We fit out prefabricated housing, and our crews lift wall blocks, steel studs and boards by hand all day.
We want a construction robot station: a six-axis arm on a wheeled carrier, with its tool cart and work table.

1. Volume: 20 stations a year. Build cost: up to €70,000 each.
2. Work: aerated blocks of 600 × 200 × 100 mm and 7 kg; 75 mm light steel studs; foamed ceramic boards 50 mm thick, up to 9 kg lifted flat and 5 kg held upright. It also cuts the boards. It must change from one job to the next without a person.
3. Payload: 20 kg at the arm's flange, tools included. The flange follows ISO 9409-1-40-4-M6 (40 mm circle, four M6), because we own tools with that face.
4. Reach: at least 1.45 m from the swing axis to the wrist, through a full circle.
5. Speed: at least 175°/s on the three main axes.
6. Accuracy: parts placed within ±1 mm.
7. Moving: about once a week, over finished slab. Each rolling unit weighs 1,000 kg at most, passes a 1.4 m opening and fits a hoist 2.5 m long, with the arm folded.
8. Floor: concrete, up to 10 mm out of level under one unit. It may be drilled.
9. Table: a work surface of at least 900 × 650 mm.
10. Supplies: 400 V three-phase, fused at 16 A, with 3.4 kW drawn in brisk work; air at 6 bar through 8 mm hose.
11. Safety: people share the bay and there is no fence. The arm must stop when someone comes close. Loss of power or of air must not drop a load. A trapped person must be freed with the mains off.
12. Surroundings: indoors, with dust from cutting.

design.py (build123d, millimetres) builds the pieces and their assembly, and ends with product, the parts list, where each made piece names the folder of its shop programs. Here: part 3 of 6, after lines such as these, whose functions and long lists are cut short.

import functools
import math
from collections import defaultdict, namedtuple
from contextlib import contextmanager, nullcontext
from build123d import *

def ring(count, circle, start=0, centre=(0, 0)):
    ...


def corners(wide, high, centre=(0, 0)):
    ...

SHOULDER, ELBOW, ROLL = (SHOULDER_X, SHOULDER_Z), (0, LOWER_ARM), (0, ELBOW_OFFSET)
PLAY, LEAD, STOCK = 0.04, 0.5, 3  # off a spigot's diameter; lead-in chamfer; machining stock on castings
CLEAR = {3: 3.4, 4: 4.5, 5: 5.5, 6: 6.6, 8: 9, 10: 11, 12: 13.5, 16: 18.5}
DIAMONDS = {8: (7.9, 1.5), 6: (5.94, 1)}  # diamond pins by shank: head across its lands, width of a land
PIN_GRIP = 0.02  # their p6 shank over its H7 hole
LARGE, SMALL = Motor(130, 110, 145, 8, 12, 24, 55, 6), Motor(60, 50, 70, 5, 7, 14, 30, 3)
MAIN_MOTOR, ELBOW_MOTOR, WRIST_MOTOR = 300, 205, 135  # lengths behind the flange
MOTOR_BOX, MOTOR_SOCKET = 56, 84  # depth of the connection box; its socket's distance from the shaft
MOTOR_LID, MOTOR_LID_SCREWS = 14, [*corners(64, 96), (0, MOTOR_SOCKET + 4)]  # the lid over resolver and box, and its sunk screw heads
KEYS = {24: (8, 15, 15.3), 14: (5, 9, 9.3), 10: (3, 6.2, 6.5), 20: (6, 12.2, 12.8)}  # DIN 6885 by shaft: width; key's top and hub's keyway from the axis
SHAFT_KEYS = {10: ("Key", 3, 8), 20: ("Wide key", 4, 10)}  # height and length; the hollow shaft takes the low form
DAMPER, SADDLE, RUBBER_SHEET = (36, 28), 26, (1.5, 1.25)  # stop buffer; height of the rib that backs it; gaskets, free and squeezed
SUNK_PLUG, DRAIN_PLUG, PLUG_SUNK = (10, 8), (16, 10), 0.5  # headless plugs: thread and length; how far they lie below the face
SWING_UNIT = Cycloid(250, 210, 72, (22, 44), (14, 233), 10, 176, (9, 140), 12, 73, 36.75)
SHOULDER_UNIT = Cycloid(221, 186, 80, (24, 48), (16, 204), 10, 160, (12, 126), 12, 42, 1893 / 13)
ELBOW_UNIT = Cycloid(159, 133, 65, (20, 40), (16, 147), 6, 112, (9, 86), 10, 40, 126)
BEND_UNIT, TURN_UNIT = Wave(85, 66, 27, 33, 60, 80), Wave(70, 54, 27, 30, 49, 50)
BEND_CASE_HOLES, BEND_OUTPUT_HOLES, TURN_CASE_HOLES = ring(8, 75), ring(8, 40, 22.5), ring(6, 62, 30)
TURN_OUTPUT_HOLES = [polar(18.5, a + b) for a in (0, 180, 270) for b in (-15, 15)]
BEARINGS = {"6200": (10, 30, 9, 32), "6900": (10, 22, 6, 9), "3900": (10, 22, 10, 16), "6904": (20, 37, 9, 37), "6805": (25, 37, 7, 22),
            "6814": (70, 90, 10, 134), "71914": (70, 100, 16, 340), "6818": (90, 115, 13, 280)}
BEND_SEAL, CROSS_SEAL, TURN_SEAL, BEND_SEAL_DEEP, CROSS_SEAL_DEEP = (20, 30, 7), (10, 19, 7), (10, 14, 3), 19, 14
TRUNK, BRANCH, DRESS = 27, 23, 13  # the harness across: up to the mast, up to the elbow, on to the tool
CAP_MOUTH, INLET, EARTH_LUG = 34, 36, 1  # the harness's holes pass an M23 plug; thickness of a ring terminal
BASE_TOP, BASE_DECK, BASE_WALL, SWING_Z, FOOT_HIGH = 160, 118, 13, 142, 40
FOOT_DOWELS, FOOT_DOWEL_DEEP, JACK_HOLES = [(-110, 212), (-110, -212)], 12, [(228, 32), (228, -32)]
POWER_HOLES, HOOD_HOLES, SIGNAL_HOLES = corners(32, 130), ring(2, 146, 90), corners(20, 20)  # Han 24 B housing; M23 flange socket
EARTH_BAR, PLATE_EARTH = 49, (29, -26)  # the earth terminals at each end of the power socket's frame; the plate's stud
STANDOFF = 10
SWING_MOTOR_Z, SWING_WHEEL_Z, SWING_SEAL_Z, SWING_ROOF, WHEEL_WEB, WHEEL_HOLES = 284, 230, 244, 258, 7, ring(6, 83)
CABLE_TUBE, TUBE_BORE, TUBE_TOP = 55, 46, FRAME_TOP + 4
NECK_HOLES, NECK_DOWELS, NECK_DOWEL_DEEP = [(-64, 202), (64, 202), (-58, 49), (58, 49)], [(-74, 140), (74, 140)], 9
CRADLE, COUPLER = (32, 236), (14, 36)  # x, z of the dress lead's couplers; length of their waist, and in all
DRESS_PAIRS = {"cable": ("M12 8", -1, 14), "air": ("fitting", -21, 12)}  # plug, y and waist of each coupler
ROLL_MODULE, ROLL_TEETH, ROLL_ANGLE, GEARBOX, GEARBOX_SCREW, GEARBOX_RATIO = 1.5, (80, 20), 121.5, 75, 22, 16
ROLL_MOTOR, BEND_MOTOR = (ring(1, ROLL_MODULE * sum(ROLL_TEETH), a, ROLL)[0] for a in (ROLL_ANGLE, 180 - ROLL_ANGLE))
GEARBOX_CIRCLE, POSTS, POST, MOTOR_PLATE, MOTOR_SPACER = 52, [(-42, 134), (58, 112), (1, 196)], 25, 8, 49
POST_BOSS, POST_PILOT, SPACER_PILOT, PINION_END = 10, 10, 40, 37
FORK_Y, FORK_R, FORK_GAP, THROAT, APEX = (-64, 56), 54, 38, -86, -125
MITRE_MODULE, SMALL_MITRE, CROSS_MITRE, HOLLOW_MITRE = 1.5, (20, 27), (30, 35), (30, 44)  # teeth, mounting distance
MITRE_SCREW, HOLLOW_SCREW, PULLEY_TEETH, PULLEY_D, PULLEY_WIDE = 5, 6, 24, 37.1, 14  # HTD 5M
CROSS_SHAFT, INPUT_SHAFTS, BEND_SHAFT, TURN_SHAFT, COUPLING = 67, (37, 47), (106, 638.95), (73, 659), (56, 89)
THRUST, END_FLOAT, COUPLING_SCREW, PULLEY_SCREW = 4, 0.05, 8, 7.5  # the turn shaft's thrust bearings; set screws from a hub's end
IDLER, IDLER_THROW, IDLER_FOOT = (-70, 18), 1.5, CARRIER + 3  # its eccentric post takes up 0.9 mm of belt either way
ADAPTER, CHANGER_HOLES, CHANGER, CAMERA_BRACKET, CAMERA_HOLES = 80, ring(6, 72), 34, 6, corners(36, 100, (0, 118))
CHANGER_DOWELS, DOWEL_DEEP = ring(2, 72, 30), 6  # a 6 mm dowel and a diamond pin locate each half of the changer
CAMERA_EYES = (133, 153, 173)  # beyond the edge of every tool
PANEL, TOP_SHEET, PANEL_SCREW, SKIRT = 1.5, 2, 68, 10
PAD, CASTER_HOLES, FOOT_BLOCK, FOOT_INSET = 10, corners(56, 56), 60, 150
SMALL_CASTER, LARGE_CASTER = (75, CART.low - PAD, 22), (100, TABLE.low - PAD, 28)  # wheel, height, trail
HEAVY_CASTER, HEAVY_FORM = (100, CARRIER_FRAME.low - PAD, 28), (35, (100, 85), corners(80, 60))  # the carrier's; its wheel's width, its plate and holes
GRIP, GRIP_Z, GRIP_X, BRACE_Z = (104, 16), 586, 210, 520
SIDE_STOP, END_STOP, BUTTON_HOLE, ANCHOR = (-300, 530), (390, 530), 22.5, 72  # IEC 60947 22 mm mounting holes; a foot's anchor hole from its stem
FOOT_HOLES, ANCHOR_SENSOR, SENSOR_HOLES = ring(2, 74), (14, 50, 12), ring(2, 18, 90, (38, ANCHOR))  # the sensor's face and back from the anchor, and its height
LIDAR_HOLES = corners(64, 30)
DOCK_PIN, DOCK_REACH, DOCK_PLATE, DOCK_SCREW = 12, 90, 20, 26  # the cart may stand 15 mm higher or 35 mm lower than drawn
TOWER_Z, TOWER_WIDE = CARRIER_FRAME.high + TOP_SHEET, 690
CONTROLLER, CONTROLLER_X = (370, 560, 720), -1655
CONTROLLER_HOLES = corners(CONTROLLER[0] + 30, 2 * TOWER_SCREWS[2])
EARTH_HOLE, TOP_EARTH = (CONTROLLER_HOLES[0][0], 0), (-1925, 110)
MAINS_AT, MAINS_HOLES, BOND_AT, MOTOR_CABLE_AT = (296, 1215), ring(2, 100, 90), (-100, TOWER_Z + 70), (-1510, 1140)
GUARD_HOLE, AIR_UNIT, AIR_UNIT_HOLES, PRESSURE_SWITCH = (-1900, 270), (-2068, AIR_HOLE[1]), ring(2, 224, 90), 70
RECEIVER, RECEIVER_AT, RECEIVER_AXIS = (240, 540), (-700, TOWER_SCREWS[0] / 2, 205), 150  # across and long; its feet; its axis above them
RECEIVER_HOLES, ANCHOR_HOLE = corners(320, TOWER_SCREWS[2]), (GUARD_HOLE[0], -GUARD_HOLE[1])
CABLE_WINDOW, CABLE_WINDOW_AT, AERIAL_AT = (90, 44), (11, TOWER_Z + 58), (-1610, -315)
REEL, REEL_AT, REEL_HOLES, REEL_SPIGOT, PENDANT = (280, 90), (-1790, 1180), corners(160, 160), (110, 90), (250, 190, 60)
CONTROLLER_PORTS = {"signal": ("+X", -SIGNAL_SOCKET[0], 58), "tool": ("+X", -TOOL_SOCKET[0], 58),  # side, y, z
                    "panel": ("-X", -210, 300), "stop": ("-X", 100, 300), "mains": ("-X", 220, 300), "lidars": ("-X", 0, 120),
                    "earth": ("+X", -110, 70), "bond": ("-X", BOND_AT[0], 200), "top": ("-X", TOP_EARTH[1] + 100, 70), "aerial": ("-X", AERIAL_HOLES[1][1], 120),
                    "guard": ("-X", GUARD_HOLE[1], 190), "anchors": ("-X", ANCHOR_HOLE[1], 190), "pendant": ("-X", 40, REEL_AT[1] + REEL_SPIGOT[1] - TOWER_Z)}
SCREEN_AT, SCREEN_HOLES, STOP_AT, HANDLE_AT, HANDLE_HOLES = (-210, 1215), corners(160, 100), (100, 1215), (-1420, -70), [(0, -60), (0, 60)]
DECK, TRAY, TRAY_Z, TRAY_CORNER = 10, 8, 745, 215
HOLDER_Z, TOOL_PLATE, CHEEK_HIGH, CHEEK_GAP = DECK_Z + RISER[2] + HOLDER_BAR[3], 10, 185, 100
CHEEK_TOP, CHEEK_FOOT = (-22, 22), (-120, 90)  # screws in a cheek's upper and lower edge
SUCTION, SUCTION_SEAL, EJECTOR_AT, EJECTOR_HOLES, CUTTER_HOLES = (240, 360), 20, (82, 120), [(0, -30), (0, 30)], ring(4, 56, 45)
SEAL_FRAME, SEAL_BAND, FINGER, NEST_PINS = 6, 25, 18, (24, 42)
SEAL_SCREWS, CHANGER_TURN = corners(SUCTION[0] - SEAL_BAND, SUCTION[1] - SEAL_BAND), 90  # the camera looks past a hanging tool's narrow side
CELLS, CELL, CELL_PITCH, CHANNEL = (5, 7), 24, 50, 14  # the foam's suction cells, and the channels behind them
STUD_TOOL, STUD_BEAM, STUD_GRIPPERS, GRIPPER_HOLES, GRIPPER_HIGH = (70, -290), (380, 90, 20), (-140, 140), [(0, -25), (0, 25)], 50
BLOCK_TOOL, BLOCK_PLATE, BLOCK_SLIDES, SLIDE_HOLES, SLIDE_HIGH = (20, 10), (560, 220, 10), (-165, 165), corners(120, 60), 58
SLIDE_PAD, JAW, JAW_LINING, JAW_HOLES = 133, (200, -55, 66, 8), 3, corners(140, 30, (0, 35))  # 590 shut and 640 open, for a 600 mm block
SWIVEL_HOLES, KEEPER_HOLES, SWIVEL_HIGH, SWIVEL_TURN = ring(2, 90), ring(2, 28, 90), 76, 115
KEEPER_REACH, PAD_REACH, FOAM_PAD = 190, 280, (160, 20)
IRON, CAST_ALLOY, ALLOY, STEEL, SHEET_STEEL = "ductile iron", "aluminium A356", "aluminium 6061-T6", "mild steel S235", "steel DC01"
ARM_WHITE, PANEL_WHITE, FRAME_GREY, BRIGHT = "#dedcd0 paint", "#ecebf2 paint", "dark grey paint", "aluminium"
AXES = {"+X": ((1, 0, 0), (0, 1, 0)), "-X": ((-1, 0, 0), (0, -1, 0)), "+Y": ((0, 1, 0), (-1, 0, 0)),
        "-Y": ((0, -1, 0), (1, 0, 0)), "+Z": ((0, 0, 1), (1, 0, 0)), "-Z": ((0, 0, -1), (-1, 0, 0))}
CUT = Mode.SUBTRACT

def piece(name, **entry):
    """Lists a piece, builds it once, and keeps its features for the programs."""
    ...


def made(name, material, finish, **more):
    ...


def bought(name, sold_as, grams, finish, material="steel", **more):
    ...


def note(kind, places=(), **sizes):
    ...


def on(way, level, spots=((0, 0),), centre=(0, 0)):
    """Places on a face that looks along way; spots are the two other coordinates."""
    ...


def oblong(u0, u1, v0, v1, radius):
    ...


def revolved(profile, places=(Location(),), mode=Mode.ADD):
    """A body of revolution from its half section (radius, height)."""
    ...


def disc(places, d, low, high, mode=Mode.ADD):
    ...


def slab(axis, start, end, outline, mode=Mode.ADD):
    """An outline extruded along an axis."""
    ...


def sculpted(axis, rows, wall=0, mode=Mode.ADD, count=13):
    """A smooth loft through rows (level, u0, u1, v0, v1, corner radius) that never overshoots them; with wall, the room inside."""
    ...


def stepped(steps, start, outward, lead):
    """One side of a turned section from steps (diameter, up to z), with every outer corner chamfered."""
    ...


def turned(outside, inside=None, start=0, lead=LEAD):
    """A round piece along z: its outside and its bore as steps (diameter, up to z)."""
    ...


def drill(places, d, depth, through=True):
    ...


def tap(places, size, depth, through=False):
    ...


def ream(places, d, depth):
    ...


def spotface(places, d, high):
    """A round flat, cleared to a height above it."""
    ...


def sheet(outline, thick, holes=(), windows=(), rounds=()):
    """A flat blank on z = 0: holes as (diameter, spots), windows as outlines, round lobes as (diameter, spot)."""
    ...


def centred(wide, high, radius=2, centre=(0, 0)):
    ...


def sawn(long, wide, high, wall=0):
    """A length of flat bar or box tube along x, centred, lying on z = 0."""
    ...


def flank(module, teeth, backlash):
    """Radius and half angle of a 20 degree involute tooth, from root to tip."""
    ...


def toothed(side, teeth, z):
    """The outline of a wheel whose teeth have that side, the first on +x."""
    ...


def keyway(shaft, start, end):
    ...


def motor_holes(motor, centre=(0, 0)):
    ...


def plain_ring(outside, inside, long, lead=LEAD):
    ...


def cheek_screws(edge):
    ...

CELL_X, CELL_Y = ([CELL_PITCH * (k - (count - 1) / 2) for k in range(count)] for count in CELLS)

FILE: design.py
@made("Seal frame", ALLOY, BRIGHT)
def make_seal_frame():
    """Carries the foam mat, and is changed with it; its channels join the cells to the ejector and the vacuum switch"""
    channels = [centred(CHANNEL, 2 * CELL_Y[-1] + CHANNEL, 6, (x, 0)) for x in CELL_X] + [centred(2 * CELL_X[-1], CHANNEL, 2, (0, EJECTOR_AT[1]))]
    with BuildPart() as p:
        sheet(centred(*SUCTION, 16), SEAL_FRAME, windows=channels)
        tap(on("+Z", SEAL_FRAME, SEAL_SCREWS), 4, SEAL_FRAME, True)
    return p.part


@made("Suction seal", "foam", "#e8e2c0 plastic")
def make_suction_seal():
    """A closed-cell mat that backs the board all round its cells, which hold 950 N at 60 kPa."""
    with BuildPart() as p:
        sheet(centred(SUCTION[0] + 10, SUCTION[1] + 10, 20), SUCTION_SEAL, [(CELL, [(x, y) for x in CELL_X for y in CELL_Y])])
    return p.part


@made("Spindle shoe", ALLOY, BRIGHT)
def make_spindle_shoe():
    with BuildPart() as p:
        sheet(oblong(-75, 75, -165, 135, 20), TOOL_PLATE, [(36, [(0, 0)])])
        drill(on("+Z", TOOL_PLATE, cheek_screws(CHEEK_FOOT) + CUTTER_HOLES), CLEAR[5], TOOL_PLATE)
    return p.part


@made("Stud beam", ALLOY, BRIGHT)
def make_stud_beam():
    with BuildPart() as p:
        sawn(*STUD_BEAM)
        drill([at for x in STUD_GRIPPERS for at in on("+Z", STUD_BEAM[2], GRIPPER_HOLES, (x, 0))], CLEAR[6], STUD_BEAM[2])
        tap(on("+Z", STUD_BEAM[2], CHANGER_HOLES), 6, 12)
        ream(on("+Z", STUD_BEAM[2], CHANGER_DOWELS), 6, DOWEL_DEEP)
    return p.part


@made("Block plate", ALLOY, "#77797c paint")
def make_block_plate():
    with BuildPart() as p:
        sheet(centred(*BLOCK_PLATE[:2], 20), BLOCK_PLATE[2], [(30, [(0, 0)])], [centred(190, 30, 12, spot) for spot in corners(290, 150)])
        drill([at for x in BLOCK_SLIDES for at in on("+Z", BLOCK_PLATE[2], SLIDE_HOLES, (x, 0))], CLEAR[6], BLOCK_PLATE[2])
        tap(on("+Z", BLOCK_PLATE[2], CHANGER_HOLES), 6, BLOCK_PLATE[2], True)
        ream(on("+Z", BLOCK_PLATE[2], CHANGER_DOWELS), 6, DOWEL_DEEP)
    return p.part


@made("Clamp jaw", ALLOY, BRIGHT)
def make_clamp_jaw():
    wide, low, high, thick = JAW
    with BuildPart() as p:
        sheet(oblong(-wide / 2, wide / 2, low, high, 6), thick)
        drill(on("+Z", thick, JAW_HOLES), CLEAR[6], thick)
    return p.part


@made("Jaw lining", "rubber", "black rubber")
def make_jaw_lining():
    with BuildPart() as p:
        sheet(oblong(-JAW[0] / 2, JAW[0] / 2, JAW[1], -3, 6), JAW_LINING)
    return p.part


@made("Keeper arm", ALLOY, BRIGHT)
def make_keeper_arm():
    """Swings over the stud tool's beam."""
    with BuildPart() as p:
        sheet(oblong(-28, KEEPER_REACH, -24, 24, 12), TRAY)
        drill(on("+Z", TRAY, KEEPER_HOLES), CLEAR[5], TRAY)
    return p.part


@made("Pad arm", ALLOY, BRIGHT)
def make_pad_arm():
    """Swings its foam pad over the block tool's plate."""
    with BuildPart() as p:
        sheet(oblong(-28, PAD_REACH, -24, 24, 12), TRAY, rounds=[(FOAM_PAD[0] + 2, (PAD_REACH, 0))])
        drill(on("+Z", TRAY, KEEPER_HOLES), CLEAR[5], TRAY)
    return p.part


@made("Pad riser", ALLOY, BRIGHT)
def make_pad_riser():
    with BuildPart() as p:
        turned([(39, FOAM_PAD[1])])
        drill(on("+Z", FOAM_PAD[1], KEEPER_HOLES), CLEAR[5], FOAM_PAD[1])
    return p.part


@made("Foam pad", "foam", "black rubber")
def make_foam_pad():
    with BuildPart() as p:
        sheet((), FOAM_PAD[1], rounds=[(FOAM_PAD[0], (0, 0))])
    return p.part


# ---------------------------------------------------------------- Bought: motors and reducers

def rotor_line(motor, long, gap):
    """Half section of shaft, magnet drum, brake disc and resolver, or of the room for them"""
    r, s = motor.shaft / 2 + 1, motor.square
    parts = ((0.16 * s, 0.92, 0.86), (0.30 * s, 0.76, 0.73), (0.26 * s, 0.62, 0.14))
    line = [(0, -0.94 * long - gap), (r + gap / 10, -0.94 * long - gap)]
    for radius, back, front in parts:
        line += [(r + gap / 10, -back * long - gap), (radius + gap, -back * long - gap), (radius + gap, gap - front * long), (r + gap / 10, gap - front * long)]
    return line + [(r + gap / 10, motor.shoulder)]


def motor_case(motor, long):
    body = motor.square - (14 if motor is LARGE else 0)
    with BuildPart() as p:
        slab("Z", -long, 0, centred(body, body, 0.12 * body))
        if motor is LARGE:
            for outline, deep in ((centred(body + 8, body + 8, 16), MOTOR_BOX), (oblong(-30, 30, 40, MOTOR_SOCKET + 18, 12), MOTOR_BOX - 12)):
                slab("Z", -long, MOTOR_LID - long, outline)
                slab("Z", MOTOR_LID + 1.5 - long, deep - long, outline)
            for gasket in (centred(body + 5, body + 5, 15), oblong(-28.5, 28.5, 40, MOTOR_SOCKET + 16.5, 11)):
                slab("Z", MOTOR_LID - long, MOTOR_LID + 1.5 - long, gasket)
            fillet(p.faces().sort_by(Axis.Z)[0].edges(), 5)
            revolved([(0, 0), (0, -3), (2, -3), (2, -0.5), (4.2, -0.5), (4.2, -5), (5.5, -5), (5.5, 0)], on("-Z", -long, MOTOR_LID_SCREWS), CUT)
            disc(on("+Z", MOTOR_BOX - long, [(0, MOTOR_SOCKET)]), 23, -12, 0)
        else:
            disc(on("-Z", -long), 17, 0, 10)
        if long == MAIN_MOTOR:
            with Locations((0, 0, (MOTOR_BOX - long) / 2 - 6)), PolarLocations(body / 2, 4), GridLocations(0, 18, 1, 3):
                Box(6, 7, long - MOTOR_BOX - 44, mode=CUT)  # cooling grooves
        for u, v in motor_holes(motor):
            slab("Z", -long, -motor.flange, centred(4 * motor.screw, 4 * motor.screw, motor.screw, (u + math.copysign(motor.screw, u), v + math.copysign(motor.screw, v))), CUT)
        slab("Z", -motor.flange, 0, centred(motor.square, motor.square, 0.1 * motor.square))
        groove = [(motor.pilot - PLAY, 1.6), (motor.pilot - 3, 4.4)] if motor is LARGE else []
        turned([*groove, (motor.pilot - PLAY, motor.shoulder - 0.3)], lead=0.3)
        disc(on("+Z", 0, motor_holes(motor)), CLEAR[motor.screw], -motor.flange, 0, CUT)
        revolved([*rotor_line(motor, long, 0.3), (0, motor.shoulder)], mode=CUT)
    return p.part


def keyed_end(shaft, start, end, screw):
    wide, top, _ = KEYS[shaft]
    slab("Z", start + 5, end - 3, corners(top, wide - PLAY, (top / 2, 0)))
    tap(on("+Z", end), screw, 2.5 * screw)


def motor_rotor(motor, long):
    r = (motor.shaft - PLAY / 2) / 2
    with BuildPart() as p:
        revolved([*rotor_line(motor, long, 0), (r, motor.shoulder), (r, motor.reach - LEAD), (r - LEAD, motor.reach), (0, motor.reach)])
        keyed_end(motor.shaft, motor.shoulder, motor.reach, motor.screw)
    return p.part


MAIN_SERVO = "AC servomotor 400 V 2.5 kW, 9.5 Nm, 28 Nm peak, 4500 rpm, 130 flange with shaft oil seal, resolver, 24 V brake"
ELBOW_SERVO = "AC servomotor 400 V 1.2 kW, 4.2 Nm, 12 Nm peak, 4500 rpm, 130 flange with shaft oil seal, resolver, 24 V brake"
WRIST_SERVO = "AC servomotor 400 V 400 W, 1.27 Nm, 3.8 Nm peak, 5000 rpm, 60 flange, resolver, 24 V brake"


@bought("Main motor", MAIN_SERVO, 9500, ARM_WHITE)
def make_main_motor():
    return motor_case(LARGE, MAIN_MOTOR)


@bought("Main rotor", MAIN_SERVO, 3500, "steel")
def make_main_rotor():
    return motor_rotor(LARGE, MAIN_MOTOR)


@bought("Elbow motor", ELBOW_SERVO, 6200, ARM_WHITE)
def make_elbow_motor():
    return motor_case(LARGE, ELBOW_MOTOR)


@bought("Elbow rotor", ELBOW_SERVO, 2200, "steel")
def make_elbow_rotor():
    return motor_rotor(LARGE, ELBOW_MOTOR)


@bought("Wrist motor", WRIST_SERVO, 1300, "black paint")
def make_wrist_motor():
    return motor_case(SMALL, WRIST_MOTOR)


@bought("Wrist rotor", WRIST_SERVO, 450, "steel")
def make_wrist_rotor():
    return motor_rotor(SMALL, WRIST_MOTOR)


def carrier_steps(unit, gap):
    """The carrier with its cycloid discs, shut in between the case's two main bearings."""
    return [(unit.carrier - PLAY + gap, 26 - gap / 2), (unit.pilot - 12 + gap, unit.length - 16 + gap / 2), (unit.carrier - PLAY + gap, unit.length)]


def cycloid_case(unit):
    with BuildPart() as p:
        turned([(unit.pilot - 2, unit.flange[0]), (unit.outside, unit.flange[1]), (unit.pilot - PLAY, unit.length)], carrier_steps(unit, 0.1), 10)
        drill(on("+Z", unit.flange[1], ring(*unit.case_holes)), CLEAR[unit.case_screw], unit.flange[1] - unit.flange[0])
    return p.part


def cycloid_carrier(unit, first_hole, bore_steps=None):
    with BuildPart() as p:
        turned(carrier_steps(unit, 0), bore_steps or [(unit.bore, unit.length)])
        tap(on("-Z", 0, ring(*unit.carrier_holes, first_hole)), unit.carrier_screw, 20)
    return p.part


def input_gear(long):
    """Keyed on the motor's shaft and drawn against its shoulder; its teeth lie within the reducer."""
    deep = LARGE.reach - LARGE.shoulder + 1
    with BuildPart() as p:
        turned([(40, deep + 8), (22, long)], [(LARGE.shaft, deep), (CLEAR[8], long)])
        keyway(LARGE.shaft, 0, deep)
    return p.part


SWING_REDUCER = "hollow cycloidal reducer RV-120C, 36.75:1, 1176 Nm, with main bearings for 3920 Nm of tilt and oil seal"
SHOULDER_REDUCER = "cycloidal reducer RV-125N, 145.6:1, 1225 Nm, with main bearings and oil seal"
ELBOW_REDUCER = "cycloidal reducer RV-42N, 126:1, 412 Nm, with main bearings and oil seal"
SHOULDER_INPUT, ELBOW_INPUT = 103, 173


@bought("Swing reducer case", SWING_REDUCER, 7000, "blackened steel")
def make_swing_reducer_case():
    return cycloid_case(SWING_UNIT)


@bought("Swing reducer carrier", SWING_REDUCER, 11300, "steel")
def make_swing_reducer_carrier():
    return cycloid_carrier(SWING_UNIT, 0, [(SWING_UNIT.bore, 39.95), (104.1, 50.05), (96.1, SWING_UNIT.length)])


@bought("Swing reducer input", SWING_REDUCER, 1200, "steel")
def make_swing_reducer_input():
    face = SWING_WHEEL_Z - SWING_Z
    with BuildPart() as p:
        turned([(104, 50), (96, face), (70 - PLAY, face + 8)], [(61, face + 8)], 40)
        tap(on("+Z", face, WHEEL_HOLES), 6, 12)
    return p.part


@bought("Shoulder reducer case", SHOULDER_REDUCER, 5200, "blackened steel")
def make_shoulder_reducer_case():
    return cycloid_case(SHOULDER_UNIT)


@bought("Shoulder reducer carrier", SHOULDER_REDUCER, 8700, "steel")
def make_shoulder_reducer_carrier():
    return cycloid_carrier(SHOULDER_UNIT, 90)


@bought("Shoulder reducer input", SHOULDER_REDUCER, 480, "steel")
def make_shoulder_reducer_input():
    return input_gear(SHOULDER_INPUT)


@bought("Elbow reducer case", ELBOW_REDUCER, 2300, "blackened steel")
def make_elbow_reducer_case():
    return cycloid_case(ELBOW_UNIT)


@bought("Elbow reducer carrier", ELBOW_REDUCER, 4000, "steel")
def make_elbow_reducer_carrier():
    return cycloid_carrier(ELBOW_UNIT, 90, [(24, ELBOW_UNIT.length)])


@bought("Elbow reducer input", ELBOW_REDUCER, 650, "steel")
def make_elbow_reducer_input():
    return input_gear(ELBOW_INPUT)


ROLL_GEARBOX = "planetary gearbox size 60, 16:1, 44 Nm, 70 Nm peak, low backlash"

@bought("Roll gearbox", ROLL_GEARBOX, 850, "blackened steel")
def make_roll_gearbox():
    with BuildPart() as p:
        slab("Z", -GEARBOX, 16 - GEARBOX, centred(SMALL.square, SMALL.square, 6))
        turned([(60, 0), (40 - PLAY, 3)], start=-GEARBOX)
        room = [(SMALL.pilot, 4 - GEARBOX), (27.1, -42.05), (30.1, -33), (44.1, -11.95), (17.1, 3)]
        revolved([(0, -GEARBOX), *stepped(room, -GEARBOX, 1, 0), (0, 3)], mode=CUT)
        disc(on("+X", 0, [(0, GEARBOX_SCREW - GEARBOX)]), 6, 0, 31, CUT)
        tap(on("+Z", 0, ring(4, GEARBOX_CIRCLE)), 5, 10)
        tap(on("-Z", -GEARBOX, motor_holes(SMALL)), SMALL.screw, 10)
    return p.part


@bought("Roll gearbox output", ROLL_GEARBOX, 220, "steel")
def make_roll_gearbox_output():
    with BuildPart() as p:
        turned([(44, -12), (17, 4), (SMALL.shaft - PLAY / 2, PINION_END - 1)], start=-32.95, lead=0.3)
        keyed_end(SMALL.shaft, 4, PINION_END - 1, 5)
    return p.part


@bought("Roll gearbox input", ROLL_GEARBOX, 60, "steel")
def make_roll_gearbox_input():
    with BuildPart() as p:
        turned([(27, -42), (30, -33.05)], [(SMALL.shaft, -44), (0, -33.05)], 6 - GEARBOX, 0.3)
        keyway(SMALL.shaft, 6 - GEARBOX, -44)
        tap(on("+X", 13.5, [(0, GEARBOX_SCREW - GEARBOX)]), 4, 6, True)
    return p.part


def wave_case(unit):
    """Circular spline and outer ring of the cross-roller bearing."""
    turned([(unit.outside - PLAY, unit.case)], [(unit.bore, unit.case - 8.05), (unit.bore + 2.1, unit.case - 2.95), (unit.output + 0.06, unit.case)], lead=0.3)


def wave_output(unit, recess):
    """Flexspline and output flange."""
    turned([(unit.bore - 0.1, unit.case - 8), (unit.bore + 2, unit.case - 3), (unit.output - PLAY, unit.length)],
           [(unit.bore - 3, 18), (0, unit.length - 4), (recess, unit.length)], 4, 0.3)


def wave_generator(unit, boss, start):
    with BuildPart() as p:
        turned([(13.6, boss + 1), (17, start), (unit.bore - 3.1, start + 10)], [(10, start + 10)], boss, 0.1)
        keyway(10, boss, start + 10)
        disc(on("+X", 12, [(0, start + 5)]), 5, 0, 30, CUT)
        tap(on("+X", 12, [(0, start + 5)]), 4, 7, True)
    return p.part


BEND_REDUCER = "strain wave reducer size 25 flat, 80:1, 60 Nm mean, 96 Nm peak, with cross-roller bearing and seal"
TURN_REDUCER = "strain wave reducer size 20 flat, 50:1, 17 Nm, 39 Nm peak, for oil, with cross-roller bearing and seal"


@bought("Bend reducer case", BEND_REDUCER, 480, "steel")
def make_bend_reducer_case():
    with BuildPart() as p:
        wave_case(BEND_UNIT)
        tap(on("-Z", 0, BEND_CASE_HOLES), 4, 11)
    return p.part


@bought("Bend flexspline", BEND_REDUCER, 330, "steel")
def make_bend_flexspline():
    with BuildPart() as p:
        wave_output(BEND_UNIT, 24)
        tap(on("+Z", BEND_UNIT.length, BEND_OUTPUT_HOLES), 5, 10)
    return p.part


@bought("Bend wave generator", BEND_REDUCER, 140, "steel")
def make_bend_wave_generator():
    return wave_generator(BEND_UNIT, 3, 6)


@bought("Turn reducer case", TURN_REDUCER, 300, "blackened steel")
def make_turn_reducer_case():
    with BuildPart() as p:
        wave_case(TURN_UNIT)
        drill(on("+Z", TURN_UNIT.case, TURN_CASE_HOLES), CLEAR[3], TURN_UNIT.case)
    return p.part


@bought("Turn flexspline", TURN_REDUCER, 200, "steel")
def make_turn_flexspline():
    with BuildPart() as p:
        wave_output(TURN_UNIT, 20)
        tap(on("+Z", TURN_UNIT.length, TURN_OUTPUT_HOLES), 4, 7)
    return p.part


@bought("Turn wave generator", TURN_REDUCER, 90, "steel")
def make_turn_wave_generator():
    return wave_generator(TURN_UNIT, -6, 4)


# ---------------------------------------------------------------- Bought: gears, belts, bearings, seals

def mitre_gear(teeth, back, hub, shaft, recess=0, screw=MITRE_SCREW):
    """Straight 45 degree bevel gear, its apex at the origin and its back toward +z."""
    m, cone, lean = MITRE_MODULE, MITRE_MODULE * teeth / math.sqrt(2), math.sqrt(0.5)
    toe = 1 - 6.5 / cone

    def heel(height):
        return (cone + height) * lean, (cone - height) * lean
    side = [(heel(r - cone)[0] / heel(r - cone)[1], a / lean) for r, a in flank(m, teeth / lean, 0.1)]
    tip, root = heel(m), heel(-2.2 * m)
    floor = SMALL_MITRE[1] + THRUST + END_FLOAT
    front = [(recess / 2, root[1] * toe), (recess / 2, floor), (shaft / 2, floor)] if recess else [(shaft / 2, root[1] * toe)]
    with BuildPart() as p:
        revolved([(0, root[1] * toe), (root[0] * toe, root[1] * toe), (tip[0] * toe, tip[1] * toe), tip, root, (0, root[1])])
        add(Solid.make_loft([toothed([(slope * z, a) for slope, a in side], teeth, z) for z in (5, back)], True), mode=Mode.INTERSECT)
        revolved([(0, root[1]), (hub / 2, root[1]), (hub / 2, back - 1), (shaft / 2 + 1.8, back - 1), (shaft / 2 + 1.8, back), (0, back)])
        revolved([(0, root[1] * toe), *front, (shaft / 2, back), (0, back)], mode=CUT)
        keyway(shaft, 0, back)
        tap(on("+X", hub / 2, [(0, back - screw)]), 4, (hub - shaft) / 2, True)
    return p.part


@bought("Small mitre gear", "hardened mitre gear m1.5, 20 teeth, keyed bore 10", 35, "blackened steel")
def make_small_mitre_gear():
    return mitre_gear(*SMALL_MITRE, 21, 10)


@bought("Cross mitre gear", "hardened mitre gear m1.5, 30 teeth, keyed bore 10", 90, "blackened steel")
def make_cross_mitre_gear():
    return mitre_gear(*CROSS_MITRE, 24, 10)


@bought("Hollow mitre gear", "hardened mitre gear m1.5, 30 teeth, keyed bore 20", 110, "blackened steel")
def make_hollow_mitre_gear():
    return mitre_gear(*HOLLOW_MITRE, 34, 20, 25, HOLLOW_SCREW)


def pulley(shaft):
    with BuildPart() as p:
        turned([(shaft + 3.8, 1), (43, 2), (PULLEY_D, PULLEY_WIDE - 1), (43, PULLEY_WIDE)], [(shaft, PULLEY_WIDE)], lead=0.2)
        disc(on("+Z", 0, ring(PULLEY_TEETH, PULLEY_D - 1.2)), 3.2, 2, PULLEY_WIDE - 1, CUT)
        keyway(shaft, 0, PULLEY_WIDE)
        tap(on("+X", PULLEY_D / 2, [(0, PULLEY_SCREW)]), 4, (PULLEY_D - shaft) / 2, True)
    return p.part


@bought("Wrist pulley", "steel timing pulley HTD 5M, 24 teeth, keyed bore 10", 95, "steel")
def make_wrist_pulley():
    return pulley(10)


@bought("Motor pulley", "steel timing pulley HTD 5M, 24 teeth, keyed bore 14", 86, "steel")
def make_motor_pulley():
    return pulley(SMALL.shaft)


@bought("Shaft pulley", "steel timing pulley HTD 5M, 24 teeth, keyed bore 20", 71, "steel")
def make_shaft_pulley():
    return pulley(20)


@bought("Elbow belt", "timing belt HTD 270-5M-9", 10, "black rubber", "rubber")
def make_elbow_belt():
    centres = math.dist(ROLL, BEND_MOTOR)
    with BuildPart() as p:
        with BuildSketch(Plane.XY.offset(3)), Locations((centres / 2, 0)):
            SlotCenterToCenter(centres, PULLEY_D + 3.5)
            SlotCenterToCenter(centres, PULLEY_D + 0.04, mode=CUT)
        extrude(amount=9)
    return p.part


def idler_loop(r, back):
    """A line at radius r round both wrist pulleys, which passes the idler at radius back."""
    pulleys, idler = [(0, 0), (-APEX, 0)], (IDLER[0] - APEX, IDLER[1])
    a, b = (math.degrees(math.atan2(idler[1], idler[0] - x) + side * math.acos((r + back) / math.dist((x, y), idler))) for (x, y), side in zip(pulleys, (1, -1)))
    arcs = [[ring(1, 2 * radius, angle, centre)[0] for angle in angles]
            for centre, radius, angles in ((pulleys[0], r, (a, 180, 270)), (pulleys[1], r, (270, 0, b)), (idler, back, (b + 180, 270, a + 180)))]
    return Wire([e for arc, onward in zip(arcs, arcs[1:] + arcs) for e in (Edge.make_three_point_arc(*arc), Edge.make_line(arc[2], onward[0]))])


@bought("Wrist belt", "timing belt HTD 375-5M-9", 14, "black rubber", "rubber")
def make_wrist_belt():
    inner, thick, idler = PULLEY_D / 2 + 0.02, 1.7, BEARINGS["6200"][1] / 2 + 0.02
    with BuildPart() as p:
        extrude(Pos(0, 0, 3) * Face(idler_loop(inner + thick, idler), [idler_loop(inner, idler + thick)]), 9, dir=(0, 0, 1))
    return p.part


@bought("Shaft coupling", "metal bellows coupling 28 x 33, 10 Nm, keyed bores 14 and 10, takes 0.2 mm of offset", 70, "steel")
def make_shaft_coupling():
    long = COUPLING[1] - COUPLING[0]
    with BuildPart() as p:
        turned([(28, 12), *((23 + 4 * (k % 2), 13 + k) for k in range(9)), (28, long)], [(SMALL.shaft, 12), (20, 21), (10, long)], lead=0.2)
        keyway(SMALL.shaft, 0, 12)
        keyway(10, 21, long)
        tap(on("+X", 14, [(0, COUPLING_SCREW), (0, long - COUPLING_SCREW)]), 4, 9, True)
    return p.part


@bought("Thrust bearing", "needle thrust bearing AXK 1024 with two washers, 10 x 24 x 4", 9, "steel")
def make_thrust_bearing():
    return plain_ring(24, 10.04, THRUST, 0.2)


@bought("Needle bearing", "drawn-cup needle bearing HK1010, 10 x 14 x 10", 4, "steel")
def make_needle_bearing():
    return plain_ring(14, 10.04, 10, 0.3)


@functools.cache
def make_bearing_ring(code, which):
    inside, outside, wide, _ = BEARINGS[code]
    split = inside + 0.32 * (outside - inside)
    return plain_ring(split, inside, wide, 0.3) if which == "inner" else plain_ring(outside, split + 0.1, wide, 0.3)


def lip_seal(shaft, outside, wide):
    r, big, t = shaft / 2, outside / 2, 1 if wide > 4 else 0.4
    with BuildPart() as p:
        revolved([(r + t, 0), (big - t / 2, 0), (big, t / 2), (big, wide), (big - 1.5 * t, wide), (big - 1.5 * t, 2 * t),
                  (r + 2.2 * t, 2 * t), (r + 2.2 * t, wide - t), (r, wide - t), (r, wide - 2.5 * t)])
    return p.part


@bought("Swing seal", "radial shaft seal 55 x 72 x 8 FKM", 22, "#5a3a2a rubber", "rubber FKM")
def make_swing_seal():
    return lip_seal(CABLE_TUBE, 72, 8)


@bought("Roll seal", "radial shaft seal 80 x 100 x 10 FKM", 45, "#5a3a2a rubber", "rubber FKM")
def make_roll_seal():
    return lip_seal(80, 100, 10)


@bought("Bend shaft seal", "radial shaft seal 20 x 30 x 7 FKM", 5, "#5a3a2a rubber", "rubber FKM")
def make_bend_shaft_seal():
    return lip_seal(*BEND_SEAL)


@bought("Cross shaft seal", "radial shaft seal 10 x 19 x 7 FKM", 3, "#5a3a2a rubber", "rubber FKM")
def make_cross_shaft_seal():
    return lip_seal(*CROSS_SEAL)


@bought("Turn shaft seal", "radial shaft seal G 10 x 14 x 3 FKM, for drawn-cup needle bearings", 0.5, "#5a3a2a rubber", "rubber FKM")
def make_turn_shaft_seal():
    return lip_seal(*TURN_SEAL)


@piece("Motor seal", bought="ORING 107x2", material="rubber FKM")
def make_motor_seal():
    with BuildPart() as p:
        Torus((LARGE.pilot - 1) / 2, 1)
    return p.part


def hex_socket(across, top, deep):
    slab("Z", top - deep, top, ring(6, across / math.cos(math.pi / 6)), CUT)


def male_thread(size, long):
    note("male", on("+Z", 0), size=size, thread=long)


@bought("Oil plug", "screw plug M10 with hexagon socket and bonded seal", 12, "blackened steel")
def make_oil_plug():
    with BuildPart() as p:
        turned([(10, 0), (16, 4)], start=-9)
        hex_socket(5, 4, 5)
        male_thread(10, 9)
    return p.part


def headless_plug(size, long):
    male_thread(size, long)
    return grub_screw(size, long)


@bought("Sunk plug", "headless screw plug M10 x 8 with hexagon socket and sealing coat", 4, "blackened steel")
def make_sunk_plug():
    return headless_plug(*SUNK_PLUG)


@bought("Drain plug", "headless magnetic drain plug M16 x 10 with hexagon socket and sealing coat", 13, "blackened steel")
def make_drain_plug():
    return headless_plug(*DRAIN_PLUG)


@bought("Damper", "solid polyurethane stop buffer 36 x 28, 95 Shore A, on a steel stud M8", 45, "#b9b6a8 plastic", "TPU")
def make_damper():
    with BuildPart() as p:
        turned([(8, 0), DAMPER], start=-12, lead=0.8)
        male_thread(8, 12)
    return p.part


@bought("Pinion washer", "shaft end washer 9 x 32 x 4", 23, "blackened steel")
def make_pinion_washer():
    return plain_ring(32, CLEAR[8], 4, 0.3)


@bought("Roll washer", "shaft end washer 5.5 x 19 x 2", 4, "blackened steel")
def make_roll_washer():
    return plain_ring(19, CLEAR[5], 2, 0.3)


# ---------------------------------------------------------------- Bought: fasteners

CAP_HEADS = {3: (5.5, 2.5), 4: (7, 3), 5: (8.5, 4), 6: (10, 5), 8: (13, 6), 10: (16, 8), 12: (18, 10), 16: (24, 14)}  # head, key
BUTTON_HEADS, SET_SCREW = {5: (9.5, 3), 6: (10.5, 4), 8: (14, 5)}, 4


@functools.cache
def make_screw(size, long):
    head, key = CAP_HEADS[size]
    with BuildPart() as p:
        revolved([(0, -long), (size / 2 - 0.4, -long), (size / 2, 0.4 - long), (size / 2, 0), (head / 2, 0), (head / 2, 0.9 * size), (head / 2 - 0.1 * size, size), (0, size)])
        hex_socket(key, size, 0.55 * size)
    return p.part


@functools.cache
def make_button_screw(size, long):
    (head, key), high = BUTTON_HEADS[size], 0.55 * size
    with BuildPart() as p:
        revolved([(0, -long), (size / 2 - 0.4, -long), (size / 2, 0.4 - long), (size / 2, 0), (head / 2, 0), (head / 2, 0.2 * high), (0.39 * head, 0.7 * high, 0.6 * size), (0.22 * head, high), (0, high)])
        hex_socket(key, high, 0.6 * high)
    return p.part


def grub_screw(size, long):
    with BuildPart() as p:
        turned([(size, 0)], start=-long, lead=0.4)
        hex_socket(size / 2, 0, 0.4 * long)
    return p.part


@piece("Set screw", bought="ISO4026 M4x4")
def make_set_screw():
    return grub_screw(4, SET_SCREW)


@piece("Access plug", bought="ISO4026 M8x6")
def make_access_plug():
    return grub_screw(8, 6)


def parallel_key(shaft):
    _, high, long = SHAFT_KEYS[shaft]
    with BuildPart() as p:
        with BuildSketch():
            SlotOverall(long, KEYS[shaft][0], rotation=90)
        extrude(amount=high)
    return p.part


@bought("Key", "parallel key DIN 6885 A, 3 x 3 x 8", 0.5, "steel")
def make_key():
    return parallel_key(10)


@bought("Wide key", "low parallel key DIN 6885-3 A, 6 x 4 x 10", 1.6, "steel")
def make_wide_key():
    return parallel_key(20)


@functools.cache
def make_dowel(d, long):
    with BuildPart() as p:
        turned([(d, long)], lead=0.6)
    return p.part


def diamond_pin(d, long, shank):
    """The second pin of a pair bears on two lands, toward y, and leaves the holes' distance free along x"""
    head, land = DIAMONDS[d]
    with BuildPart() as p:
        turned([(d + PIN_GRIP, shank), (head, long)], lead=0.6)
        for side in (1, -1):
            relief = [(0.3 * d, 0), (land / 2, head / 2), (d, head / 2), (d, -head / 2), (land / 2, -head / 2)]
            slab("Z", shank, long, [(side * u, v) for u, v in relief], CUT)
    return p.part


@bought("Diamond pin 8x20", "hardened and ground diamond dowel pin 8 x 20, p6 press shank, head 7.9", 6, "steel")
def make_foot_diamond_pin():
    return diamond_pin(8, 20, FOOT_DOWEL_DEEP)


@bought("Diamond pin 6x20", "hardened and ground diamond dowel pin 6 x 20, p6 press shank, head 5.94", 3, "steel")
def make_master_diamond_pin():
    return diamond_pin(6, 20, DOWEL_DEEP + 2)


@bought("Diamond pin 6x16", "hardened and ground diamond dowel pin 6 x 16, p6 press shank, head 5.94", 3, "steel")
def make_neck_diamond_pin():
    return diamond_pin(6, 16, NECK_DOWEL_DEEP)


@bought("Diamond pin 6x12", "hardened and ground diamond dowel pin 6 x 12, p6 press shank, head 5.94", 2, "steel")
def make_tool_diamond_pin():
    return diamond_pin(6, 2 * DOWEL_DEEP, DOWEL_DEEP)


def nest_pin(long):
    """Its shank is drawn over the crests of its grooves"""
    with BuildPart() as p:
        revolved([(0, 0), (3.4, 0), (4.04, 0.6), (4.04, TRAY - 1), (4, TRAY - 0.5), (4, long - 7), (1.5, long), (0, long)])
    return p.part


@bought("Nest pin", f"locating pin 8 x {NEST_PINS[0]}, grooved shank and taper nose", 8, "steel")
def make_nest_pin():
    return nest_pin(NEST_PINS[0])


@bought("Long nest pin", f"locating pin 8 x {NEST_PINS[1]}, grooved shank and taper nose", 15, "steel")
def make_long_nest_pin():
    return nest_pin(NEST_PINS[1])


def circlip(outside, groove, thick):
    with BuildPart() as p:
        disc(on("+Z", 0), outside, 0, thick)
        disc(on("+Z", 0), groove, 0, thick, CUT)
        slab("Z", 0, thick, corners(outside, 2, (outside / 2, 0)), CUT)
    return p.part


@bought("Circlip", "circlip DIN 471 20 x 1.2", 1.3, "blackened steel", "spring steel")
def make_circlip():
    return circlip(24.2, 19, 1.2)


@bought("Small circlip", "circlip DIN 471 10 x 1", 0.4, "blackened steel", "spring steel")
def make_small_circlip():
    return circlip(13.2, 9.6, 1)


@piece("Standoff", bought=f"STANDOFF M3x{STANDOFF}")
def make_standoff():
    return plain_ring(4.2, 3, STANDOFF, 0)


@piece("Foot washer", bought="ISO7089 M16")
def make_foot_washer():
    return plain_ring(30, 17, 3, 0)


@piece("Washer M8", bought="ISO7089 M8")
def make_washer():
    return plain_ring(16, 8.4, 1.6, 0)


@piece("Washer M4", bought="ISO7089 M4")
def make_small_washer():
    return plain_ring(9, 4.3, 0.8, 0)


@bought("Sealing washer", "bonded sealing washer M5, 5.7 x 10 x 1", 0.3, "zinc steel")
def make_sealing_washer():
    return plain_ring(10, 5.7, 1, 0)


def hex_nut(size, across, high):
    with BuildPart() as p:
        slab("Z", 0, high, ring(6, across / math.cos(math.pi / 6)))
        revolved([(size / 2, 0), (across / 2, 0), (across / 2 + high, high / 2), (across / 2, high), (size / 2, high)], mode=Mode.INTERSECT)
    return p.part


@piece("Lock nut", bought="ISO4032 M20")
def make_lock_nut():
    return hex_nut(20, 30, 18)


@piece("Earth nut", bought="ISO4032 M6")
def make_earth_nut():
    return hex_nut(6, 10, 5.2)


@bought("Lock washer", "serrated lock washer DIN 6798 A, 6.4 x 11 x 0.7", 0.4, "zinc steel", "spring steel")
def make_lock_washer():
    return plain_ring(11, 6.4, 0.7, 0)


@piece("Union nut", bought="ISO4035 M16")
def make_union_nut():
    return hex_nut(16, 24, 8)


@piece("Sheet earth stud", bought="STUD M6x12")
def make_sheet_earth_stud():
    """Self-clinching: its ribs bite into the sheet"""
    with BuildPart() as p:
        disc(on("+Z", 0), 6, 0, 12)
    return p.part


@piece("Clinch nut", bought="CLINCH M5")
def make_clinch_nut():
    with BuildPart() as p:
        turned([(6.4, 0), (8.7, 2)], [(5, 2)], -0.9, 0)
    return p.part


# ---------------------------------------------------------------- Bought: electrics

def clip_reach(bundle):
    """From the bundle's middle to the screw of its clip."""
    return bundle / 2 + 9


def cable_clip(bundle):
    """Its screw hole is at the origin; the bundle runs along y."""
    centre = on("+Y", 0, [(clip_reach(bundle), bundle / 2 + 2)])
    with BuildPart() as p:
        disc(centre, bundle + 4, -7.5, 7.5)
        slab("Z", 0, 2.5, oblong(-7, clip_reach(bundle) - 2, -7, 7, 2))
        disc(centre, bundle, -8, 8, CUT)
        disc(on("+Z", 0), CLEAR[6], 0, 3, CUT)
    return p.part


@bought("Trunk clip", f"rubber-lined cable clip DIN 3016, {TRUNK} mm", 18, "zinc steel")
def make_trunk_clip():
    return cable_clip(TRUNK)


@bought("Branch clip", f"rubber-lined cable clip DIN 3016, {BRANCH} mm", 15, "zinc steel")
def make_branch_clip():
    return cable_clip(BRANCH)


@bought("Dress clip", f"rubber-lined cable clip DIN 3016, {DRESS} mm", 12, "zinc steel")
def make_dress_clip():
    return cable_clip(DRESS)


def grommet(hole, wall, bundle):
    """Its lip springs out behind the wall."""
    with BuildPart() as p:
        turned([(hole + 1.4, -wall - 0.2), (hole, 0), (hole + 4, 4)], [(bundle, 4)], -wall - 2.2, 0.3)
    return p.part


@bought("Panel grommet", "grommet for a 25 mm hole in 2 mm sheet", 3, "black rubber", "rubber")
def make_panel_grommet():
    return grommet(25, TOP_SHEET, 18)


@bought("Air grommet", "split strain-relief grommet for a 25 mm hole and an 8 mm hose", 4, "black rubber", "rubber")
def make_air_grommet():
    return grommet(25, TOP_SHEET, 8)


@bought("Inlet grommet", f"split strain-relief grommet for a {INLET} mm hole", 7, "black rubber", "rubber")
def make_inlet_grommet():
    return grommet(INLET, 9, BRANCH)


@bought("Tube cap", f"split sealing plug for a {TUBE_BORE} mm bore, with a lip that lets the cable turn", 12, "black rubber", "rubber")
def make_tube_cap():
    with BuildPart() as p:
        turned([(TUBE_BORE + 0.8, 0), (CABLE_TUBE + 9, 2)], [(TUBE_BORE - 4, 1), (TRUNK + 3, 2)], -10, 0.2)
    return p.part


@bought("Lead grommet", f"split strain-relief grommet for a {CAP_MOUTH} mm hole", 14, "light grey rubber", "rubber")
def make_lead_grommet():
    return grommet(CAP_MOUTH, 8, 11)


@bought("Dress grommet", "split strain-relief grommet for an 18 mm hole", 3, "black rubber", "rubber")
def make_dress_grommet():
    return grommet(18, 6, DRESS)


@bought("Window grommet", "edge grommet for 1.5 mm sheet", 8, "black rubber", "rubber")
def make_window_grommet():
    wide, high = CABLE_WINDOW
    with BuildPart() as p:
        slab("Z", 0, 2, centred(wide + 6, high + 6, 15))
        slab("Z", -2, 0, centred(wide, high, 12))
        slab("Z", -4, -2, centred(wide + 1.4, high + 1.4, 12.7))
        slab("Z", -4, 2, centred(wide - 4, high - 4, 10), CUT)
    return p.part


@bought("Power socket", "heavy-duty bulkhead socket size 24 B, 46 poles and leading earth, 500 V 16 A, with two earth bars on its frame", 320, "dark grey paint", "aluminium")
def make_power_socket():
    with BuildPart() as p:
        slab("Z", 0, 4, centred(43, 140, 4))
        slab("Z", 4, 28, centred(41, 118, 6))
        slab("Z", 4, 18, centred(14, 160, 6))
        slab("Z", -6, 0, centred(33, 108, 3))
        slab("Z", -12, -6, centred(33, 84, 3))
        for side in (1, -1):
            slab("Z", -12, -6, centred(30, 8, 1, (0, side * EARTH_BAR)))
        tap(on("+Z", 18, HOOD_HOLES), 6, 12)
        drill(on("+Z", 4, POWER_HOLES), CLEAR[4], 4)
    return p.part


@bought("Power plug", "heavy-duty screw-locked hood size 24 B with 46-pole insert and leading earth, 500 V 16 A", 420, "black plastic", "aluminium")
def make_power_plug():
    with BuildPart() as p:
        sculpted("Z", [(18, -24, 24, -66, 66, 8), (80, -23, 23, -64, 64, 10), (92, -18, 18, -60, 56, 12)], count=7)
        slab("Z", 18, 28, centred(14, 160, 6))
        slab("Z", 18, 28.2, centred(41.2, 118.2, 6), CUT)
        drill(on("+Z", 28, HOOD_HOLES), CLEAR[6], 10)
        slab("Z", 91, 108, ring(6, 34, 0, (0, -40)))
    return p.part


@bought("Signal socket", "M23 flange socket, 12 poles", 45, "nickel", "brass")
def make_signal_socket():
    with BuildPart() as p:
        slab("Z", 0, 3, centred(27, 27, 3))
        turned([(19.6, 3), (22, 20)], start=-8)
        drill(on("+Z", 3, SIGNAL_HOLES), CLEAR[3], 3)
    return p.part


@bought("Air union", "push-in bulkhead union M16 for 8 mm air tube", 30, "nickel", "brass")
def make_air_union():
    with BuildPart() as p:
        turned([(16, 14)], start=-16)
        slab("Z", 0, 5, ring(6, 24))
        disc(on("+Z", 0), 6, -16, 14, CUT)
        male_thread(16, 16)
    return p.part


def coupler(line, bore):
    """Its waist snaps into a cradle on the rear cover."""
    waist, (seat, long) = DRESS_PAIRS[line][2], COUPLER
    with BuildPart() as p:
        turned([(waist + 2, -seat / 2), (waist, seat / 2), (waist + 2, long / 2)], [(bore, long / 2)], -long / 2, 0.3)
    return p.part


@bought("Cable coupler", "M12 8-pin coupler, screened", 20, "nickel", "brass")
def make_cable_coupler():
    return coupler("cable", 0)


@bought("Air coupler", "push-in straight union for 8 mm air tube", 8, "black plastic", "PBT-GF30")
def make_air_coupler():
    return coupler("air", 6)


@bought("Earth stud", "earthing stud M6 with serrated collar", 12, "brass", "brass")
def make_earth_stud():
    with BuildPart() as p:
        turned([(6, 20)], start=-12)
        slab("Z", 0, 8, ring(6, 15))
        note("male", on("+Z", 0) + on("+Z", 20), size=6, thread=12)
    return p.part


@bought("Tie mount", "self-adhesive cable tie mount 28 x 28", 2, "black plastic", "PA6")
def make_tie_mount():
    with BuildPart() as p:
        slab("Z", 0, 2, centred(28, 28, 3))
        slab("Z", 2, 6, centred(12, 6, 1))
        slab("Z", 2, 4.2, corners(6, 8), CUT)
    return p.part


CONTROLLER_SOCKET = on("+Y", CONTROLLER[1] / 2 + 30, [MOTOR_CABLE_AT], (-CONTROLLER_X, -TOWER_Z))[0]


@bought("Controller", "six-axis robot controller 400 V 4 kW: drives, safety board, two contactors, brake resistor, fuses, 24 V supply with buffer battery, own cooling", 62000, "#2a2a2c paint")
def make_controller():
    (long, wide, high), socket = CONTROLLER, make_power_socket()
    with BuildPart() as p:
        slab("Z", 0, high, centred(long, wide + 60, 8))
        slab("Z", 0, 3, centred(long + 56, wide + 60, 8))
        drill(on("+Z", 3, [*CONTROLLER_HOLES, EARTH_HOLE]), 7, 3)
        add(CONTROLLER_SOCKET * socket)
        tap([CONTROLLER_SOCKET * hole for hole in on("+Z", 18, HOOD_HOLES)], 6, 12)
        for way, y, z in CONTROLLER_PORTS.values():
            disc(on(way, AXES[way][0][0] * long / 2, [(y, z)]), 24, -1, 10)
    return p.part


@bought("Touch panel", "operator touch panel 24 V 10 W in a surface housing", 1900, "#a9a9b2 paint", "aluminium")
def make_touch_panel():
    with BuildPart() as p:
        slab("Z", 0, 120, centred(240, 160, 10))
        slab("Z", 118, 120, centred(200, 124, 3), CUT)
        disc(on("-Z", 0), 12, 0, 10)
        tap(on("-Z", 0, SCREEN_HOLES), 5, 10)
    return p.part


@bought("Stop button", "emergency stop button 22 mm, two NC contacts, 24 V", 70, "red plastic", "PA6")
def make_stop_button():
    with BuildPart() as p:
        revolved([(0, -30), (11, -30), (11, 0), (15, 0), (15, 10), (10, 10), (10, 18), (20, 18), (20, 32, 8), (0, 32)])
        male_thread(22, 30)
    return p.part


REEL_OUTLET, PENDANT_GLAND = on("+Y", REEL[0] / 2 + 6, [(-60, REEL[1] - 15)])[0], on("+Y", PENDANT[1] + 10, [(80, PENDANT[2] / 2)])[0]


@bought("Pendant", "teach pendant 24 V 12 W, with three-position enabling switch and emergency stop", 1100, "#a9a9b2 plastic", "PC")
def make_pendant():
    wide, high, thick = PENDANT
    with BuildPart() as p:
        slab("Z", 0, thick, oblong(-wide / 2, wide / 2, 0, high, 24))
        slab("Z", thick - 2, thick, centred(150, 110, 3, (-30, high / 2)), CUT)
        disc(on("+Z", thick, [(90, high - 34)]), 32, 0, 22)
        disc([PENDANT_GLAND], 14, -10, 0)
    return p.part


@bought("Pendant holder", "pendant holder with a spring reel for 10 m of cable", 4200, "#a9a9b2 paint")
def make_pendant_holder():
    (size, deep), (wide, _, thick) = REEL, PENDANT
    with BuildPart() as p:
        slab("Z", 0, deep, centred(size, size, 20))
        slab("Z", deep, deep + thick + 5, oblong(-wide / 2 - 4, wide / 2 + 4, -size / 2, 100 - size / 2, 14))
        slab("Z", deep, deep + thick + 2, oblong(-wide / 2 - 1, wide / 2 + 1, 3 - size / 2, 0, 11), CUT)
        disc([REEL_OUTLET], 16, -6, 0)
        disc(on("-Z", 0, [REEL_SPIGOT]), 17, 0, 10)
        tap(on("-Z", 0, REEL_HOLES), 5, 12)
    return p.part


AIR_PORTS = {"in": on("-X", -33, [(-70, 80)])[0], "out": on("-Z", -8)[0], "switch": on("-Z", -8, [(0, PRESSURE_SWITCH)])[0]}


@bought("Air unit", "air service unit G1/4: lockable shut-off and exhaust valve, filter, regulator, non-return valve and 24 V pressure switch", 1100, "#a9a9b2 paint", "aluminium")
def make_air_unit():
    with BuildPart() as p:
        slab("Z", 0, 3, centred(56, 244, 6))
        slab("Z", 3, 100, centred(50, 200, 6))
        disc(on("+Z", 100, [(0, -70), (0, -10)]), 38, 0, 30)
        disc(AIR_PORTS.values(), 14, -10, 0)
        drill(on("+Z", 3, AIR_UNIT_HOLES), CLEAR[5], 3)
    return p.part


RECEIVER_PORTS = dict(zip(("in", "out"), on("-X", -RECEIVER[1] / 2 - 16, [(0, -22), (0, 22)], (0, RECEIVER_AXIS))))


@bought("Air receiver", "air receiver 20 l, 11 bar, EN 286-1, on feet, with safety valve and drain cock", 9000, "#2f5fa0 paint")
def make_air_receiver():
    (r, half), axis = (size / 2 for size in RECEIVER), on("+X", 0, [(0, RECEIVER_AXIS)])

    def shell(wall):
        return [(0, wall - half), (r - wall, wall - half, 80 - wall), (r - wall, half - wall, 80 - wall), (0, half - wall)]
    with BuildPart() as p:
        revolved(shell(0), axis)
        for x, y in RECEIVER_HOLES[:2]:
            slab("Z", 0, 4, centred(40, 2 * y + 30, 6, (x, 0)))
            slab("X", x - 2, x + 2, [(-r, 4), (r, 4), (r - 30, RECEIVER_AXIS - 60), (30 - r, RECEIVER_AXIS - 60)])
        disc([*RECEIVER_PORTS.values(), *on("+Z", RECEIVER_AXIS + r + 30, [(60, 0)]), *on("-Z", 6)], 20, -34, 0)
        revolved(shell(2.5), axis, CUT)
        disc(RECEIVER_PORTS.values(), 6, -34, 0, CUT)
        drill(on("+Z", 4, RECEIVER_HOLES), 7, 4)
    return p.part


@bought("Main switch", "lockable main switch 400 V 25 A, three poles, in an insulated box with two cable glands", 480, "#a9a9b2 plastic", "PC")
def make_main_switch():
    with BuildPart() as p:
        slab("Z", 0, 80, centred(86, 130, 8))
        disc(on("+Z", 80), 58, 0, 8)
        slab("Z", 88, 108, centred(12, 56, 4))
        disc(on("-Y", -65, [(0, 40)]), 28, 0, 24)
        disc(on("-Z", 0), 24, 0, 14)
        tap(on("-Z", 0, MAINS_HOLES), 5, 12)
    return p.part


@bought("Aerial", "WLAN aerial on a magnet foot", 90, "black plastic", "ABS")
def make_aerial():
    with BuildPart() as p:
        revolved([(0, 0), (25, 0), (21, 40, 10), (0, 40)])
        disc(on("+X", 20, [(0, 26)]), 9, 0, 10)
    return p.part


@bought("Ring nut", "ring nut M22 x 1.5", 4, "black plastic", "PA6")
def make_ring_nut():
    with BuildPart() as p:
        turned([(30, 7)])
        tap(on("+Z", 7), 22, 7, True)
    return p.part


@bought("Roof handle", "bow handle, 120 mm centres, M5", 60, "black plastic", "PA6")
def make_roof_handle():
    with BuildPart() as p:
        slab("X", -11, 11, [(-72, 0), (-48, 0), (-46, 20, 6), (46, 20, 6), (48, 0), (72, 0), (66, 36, 14), (-66, 36, 14)])
        tap(on("-Z", 0, HANDLE_HOLES), 5, 12)
    return p.part


LIDAR_SOCKET = Rot(0, 0, 135) * on("+X", 40, [(0, 30)])[0]  # in the middle of the blind quarter


@bought("Lidar", "safety lidar 24 V 4 W, 270 degrees, 5.5 m protective field, safe Ethernet, on its mounting plate", 380, "black plastic", "aluminium")
def make_lidar():
    with BuildPart() as p:
        slab("Z", 0, 4, centred(76, 76, 6))
        revolved([(0, 4), (29, 4), (29, 52), (26, 54), (22, 86, 4), (0, 86)])
        disc([LIDAR_SOCKET], 12, -14, 0)
        drill(on("+Z", 4, LIDAR_HOLES), CLEAR[5], 4)
    return p.part


@bought("Camera", "3D camera with its own processor, 24 V 8 W, 100BASE-TX", 620, "#232028 paint", "aluminium")
def make_camera():
    with BuildPart() as p:
        slab("Z", 0, 42, oblong(-27, 27, 52, 186, 12))
        fillet(p.faces().sort_by(Axis.Z)[-1].edges(), 5)
        disc(on("+Z", 42, [(0, y) for y in CAMERA_EYES]), 14, -2, 0, CUT)
        disc(on("-X", -26, [(100, 20)]), 12, 0, 6)
        tap(on("-Z", 0, CAMERA_HOLES), 5, 8)
    return p.part


# ---------------------------------------------------------------- Bought: casters, changer and the tools' actuators

def caster_fork(wheel, high, trail, wide=28, plate=(74, 74), holes=CASTER_HOLES):
    axle, half = (trail, high - wheel / 2), wide / 2
    with BuildPart() as p:
        slab("Z", 0, 4, centred(*plate, 8))
        revolved([(0, 4), (27, 4), (29, 16, 3), (0, 16)])
        slab("Y", -half - 5, half + 5, [(-24, 14), (26, 14), (trail + 13, axle[1] + 12, 10), (trail - 13, axle[1] + 12, 10)])
        slab("Y", -half - 2, half + 2, corners(200, high, (0, high / 2 + 19)), CUT)
        disc(on("+Y", 0, [axle]), 10, -half - 7, half + 7)
        slab("Z", 16, 19, oblong(20, trail + wheel / 2 + 8, -14, 14, 5))  # brake pedal
        drill(on("+Z", 4, holes), CLEAR[8], 4)
    return p.part


def caster_wheel(wheel, wide=28):
    r, half = wheel / 2, wide / 2
    hub = half + 1.8
    with BuildPart() as p:
        revolved([(5.05, -hub), (11, -hub), (13, -9), (r - 12, -9), (r - 10, -half), (r, -half, 5), (r, half, 5), (r - 10, half), (r - 12, 9), (13, 9), (11, hub), (5.05, hub)])
    return p.part


@bought("Small caster", "swivel castor 75 mm, 100 kg, with total-lock brake", 380, "chrome")
def make_small_caster():
    return caster_fork(*SMALL_CASTER)


@bought("Small wheel", "swivel castor 75 mm, 100 kg, with total-lock brake", 130, "#8f8f8a plastic", "PA6")
def make_small_wheel():
    return caster_wheel(SMALL_CASTER[0])


@bought("Large caster", "swivel castor 100 mm, 350 kg, with total-lock brake", 800, "zinc steel")
def make_large_caster():
    return caster_fork(*LARGE_CASTER)


@bought("Large wheel", "swivel castor 100 mm, 350 kg, with total-lock brake", 520, "#8c2a24 plastic", "PA6")
def make_large_wheel():
    return caster_wheel(LARGE_CASTER[0])


@bought("Heavy caster", "swivel castor 100 mm, 500 kg, 130 mm high, with total-lock brake", 930, "zinc steel")
def make_heavy_caster():
    return caster_fork(*HEAVY_CASTER, *HEAVY_FORM)


@bought("Heavy wheel", "swivel castor 100 mm, 500 kg, 130 mm high, with total-lock brake", 590, "#8c2a24 plastic", "PA6")
def make_heavy_wheel():
    return caster_wheel(HEAVY_CASTER[0], HEAVY_FORM[0])


@bought("Levelling foot", "levelling foot M20 x 80, 100 mm captive swivel pad with two fixing holes, 20 kN, 5 kN in tension", 750, "zinc steel")
def make_levelling_foot():
    with BuildPart() as p:
        revolved([(0, 0), (50, 0), (50, 8), (16, 22), (10, 22), (10, 117), (9, 118), (0, 118)])
        slab("Z", 22, 38, ring(6, 27.7))
        spotface(on("+Z", 8, FOOT_HOLES), 16, 12)
        drill(on("+Z", 8, FOOT_HOLES), CLEAR[8], 8)
        note("male", on("+Z", 118), size=20, thread=80)
    return p.part


SENSOR_SOCKET = on("+X", ANCHOR_SENSOR[1] + 8, [(ANCHOR, ANCHOR_SENSOR[2] / 2)])[0]


@bought("Anchor sensor", "inductive safety switch 24 V 0.5 W, two monitored outputs, PL d, 6 mm range, IP67, M8 plug", 30, "yellow plastic", "PBT-GF30")
def make_anchor_sensor():
    face, back, high = ANCHOR_SENSOR
    with BuildPart() as p:
        slab("Z", 0, high, oblong(face, back, ANCHOR - 13, ANCHOR + 13, 2))
        disc([SENSOR_SOCKET], 8, -8, 0)
        drill(on("+Z", high, SENSOR_HOLES), CLEAR[4], high)
    return p.part


@bought("Dock pin", f"hardened drop-in locating pin {DOCK_PIN} x {DOCK_REACH}, with taper nose and knob", 110, "steel")
def make_dock_pin():
    r = (DOCK_PIN - PLAY) / 2
    with BuildPart() as p:
        revolved([(0, -DOCK_REACH), (r - 3, -DOCK_REACH), (r, 8 - DOCK_REACH), (r, 0), (10, 0), (10, 4), (7, 6), (7, 14), (16, 20), (16, 30, 5), (0, 30)])
    return p.part

@bought("Grip", "snap-in recessed grip 104 x 16", 14, "black plastic", "ABS")
def make_grip():
    with BuildPart() as p:
        slab("Z", 0, 1.5, centred(GRIP[0] + 6, GRIP[1] + 6, 6))
        slab("Z", -18, 0, centred(GRIP[0] - 0.2, GRIP[1] - 0.2, 4))
        slab("X", -30, 30, [(side * (GRIP[1] / 2 + out), z) for side, out, z in ((1, 0.6, -PANEL - 0.2), (1, -0.2, -6), (-1, -0.2, -6), (-1, 0.6, -PANEL - 0.2))])
        slab("Z", -16.5, 2, centred(GRIP[0] - 3, GRIP[1] - 3, 3), CUT)
    return p.part


MASTER_PORTS = {name: Rot(0, 0, angle) * on("+X", 49, [(0, 17)])[0] for name, angle in (("lock", -15), ("sensor", 20), ("vacuum", 165), ("tool", 195))}


@bought("Changer master", "ball-lock tool changer, robot side, 25 kg: locked by springs, released by air, with lock sensor, four spring contacts and two self-sealing air couplings", 720, "#38383a paint", "aluminium")
def make_changer_master():
    with BuildPart() as p:
        turned([(88, CHANGER), (36, CHANGER + 14)], lead=1.5)
        with Locations((0, 0, CHANGER + 8)), PolarLocations(16, 6):
            Sphere(3.5)
        slab("Z", CHANGER - 20, CHANGER, oblong(-20, 20, -58, -38, 3))
        disc(MASTER_PORTS.values(), 9, -6, 0)
        disc(on("+Z", 12, CHANGER_HOLES), 11, 0, CHANGER, CUT)
        drill(on("+Z", 12, CHANGER_HOLES), CLEAR[6], 12)
        ream(on("-Z", 0, CHANGER_DOWELS), 6, DOWEL_DEEP + 1)
    return p.part


OUTLETS = {1: on("+X", 26, [(50, 13)])[0], -1: on("-X", -26, [(50, 13)])[0], "vacuum": on("+X", 26, [(68, 13)])[0]}
PLATE_SOCKET = on("+Y", 83, [(0, 13)])[0]
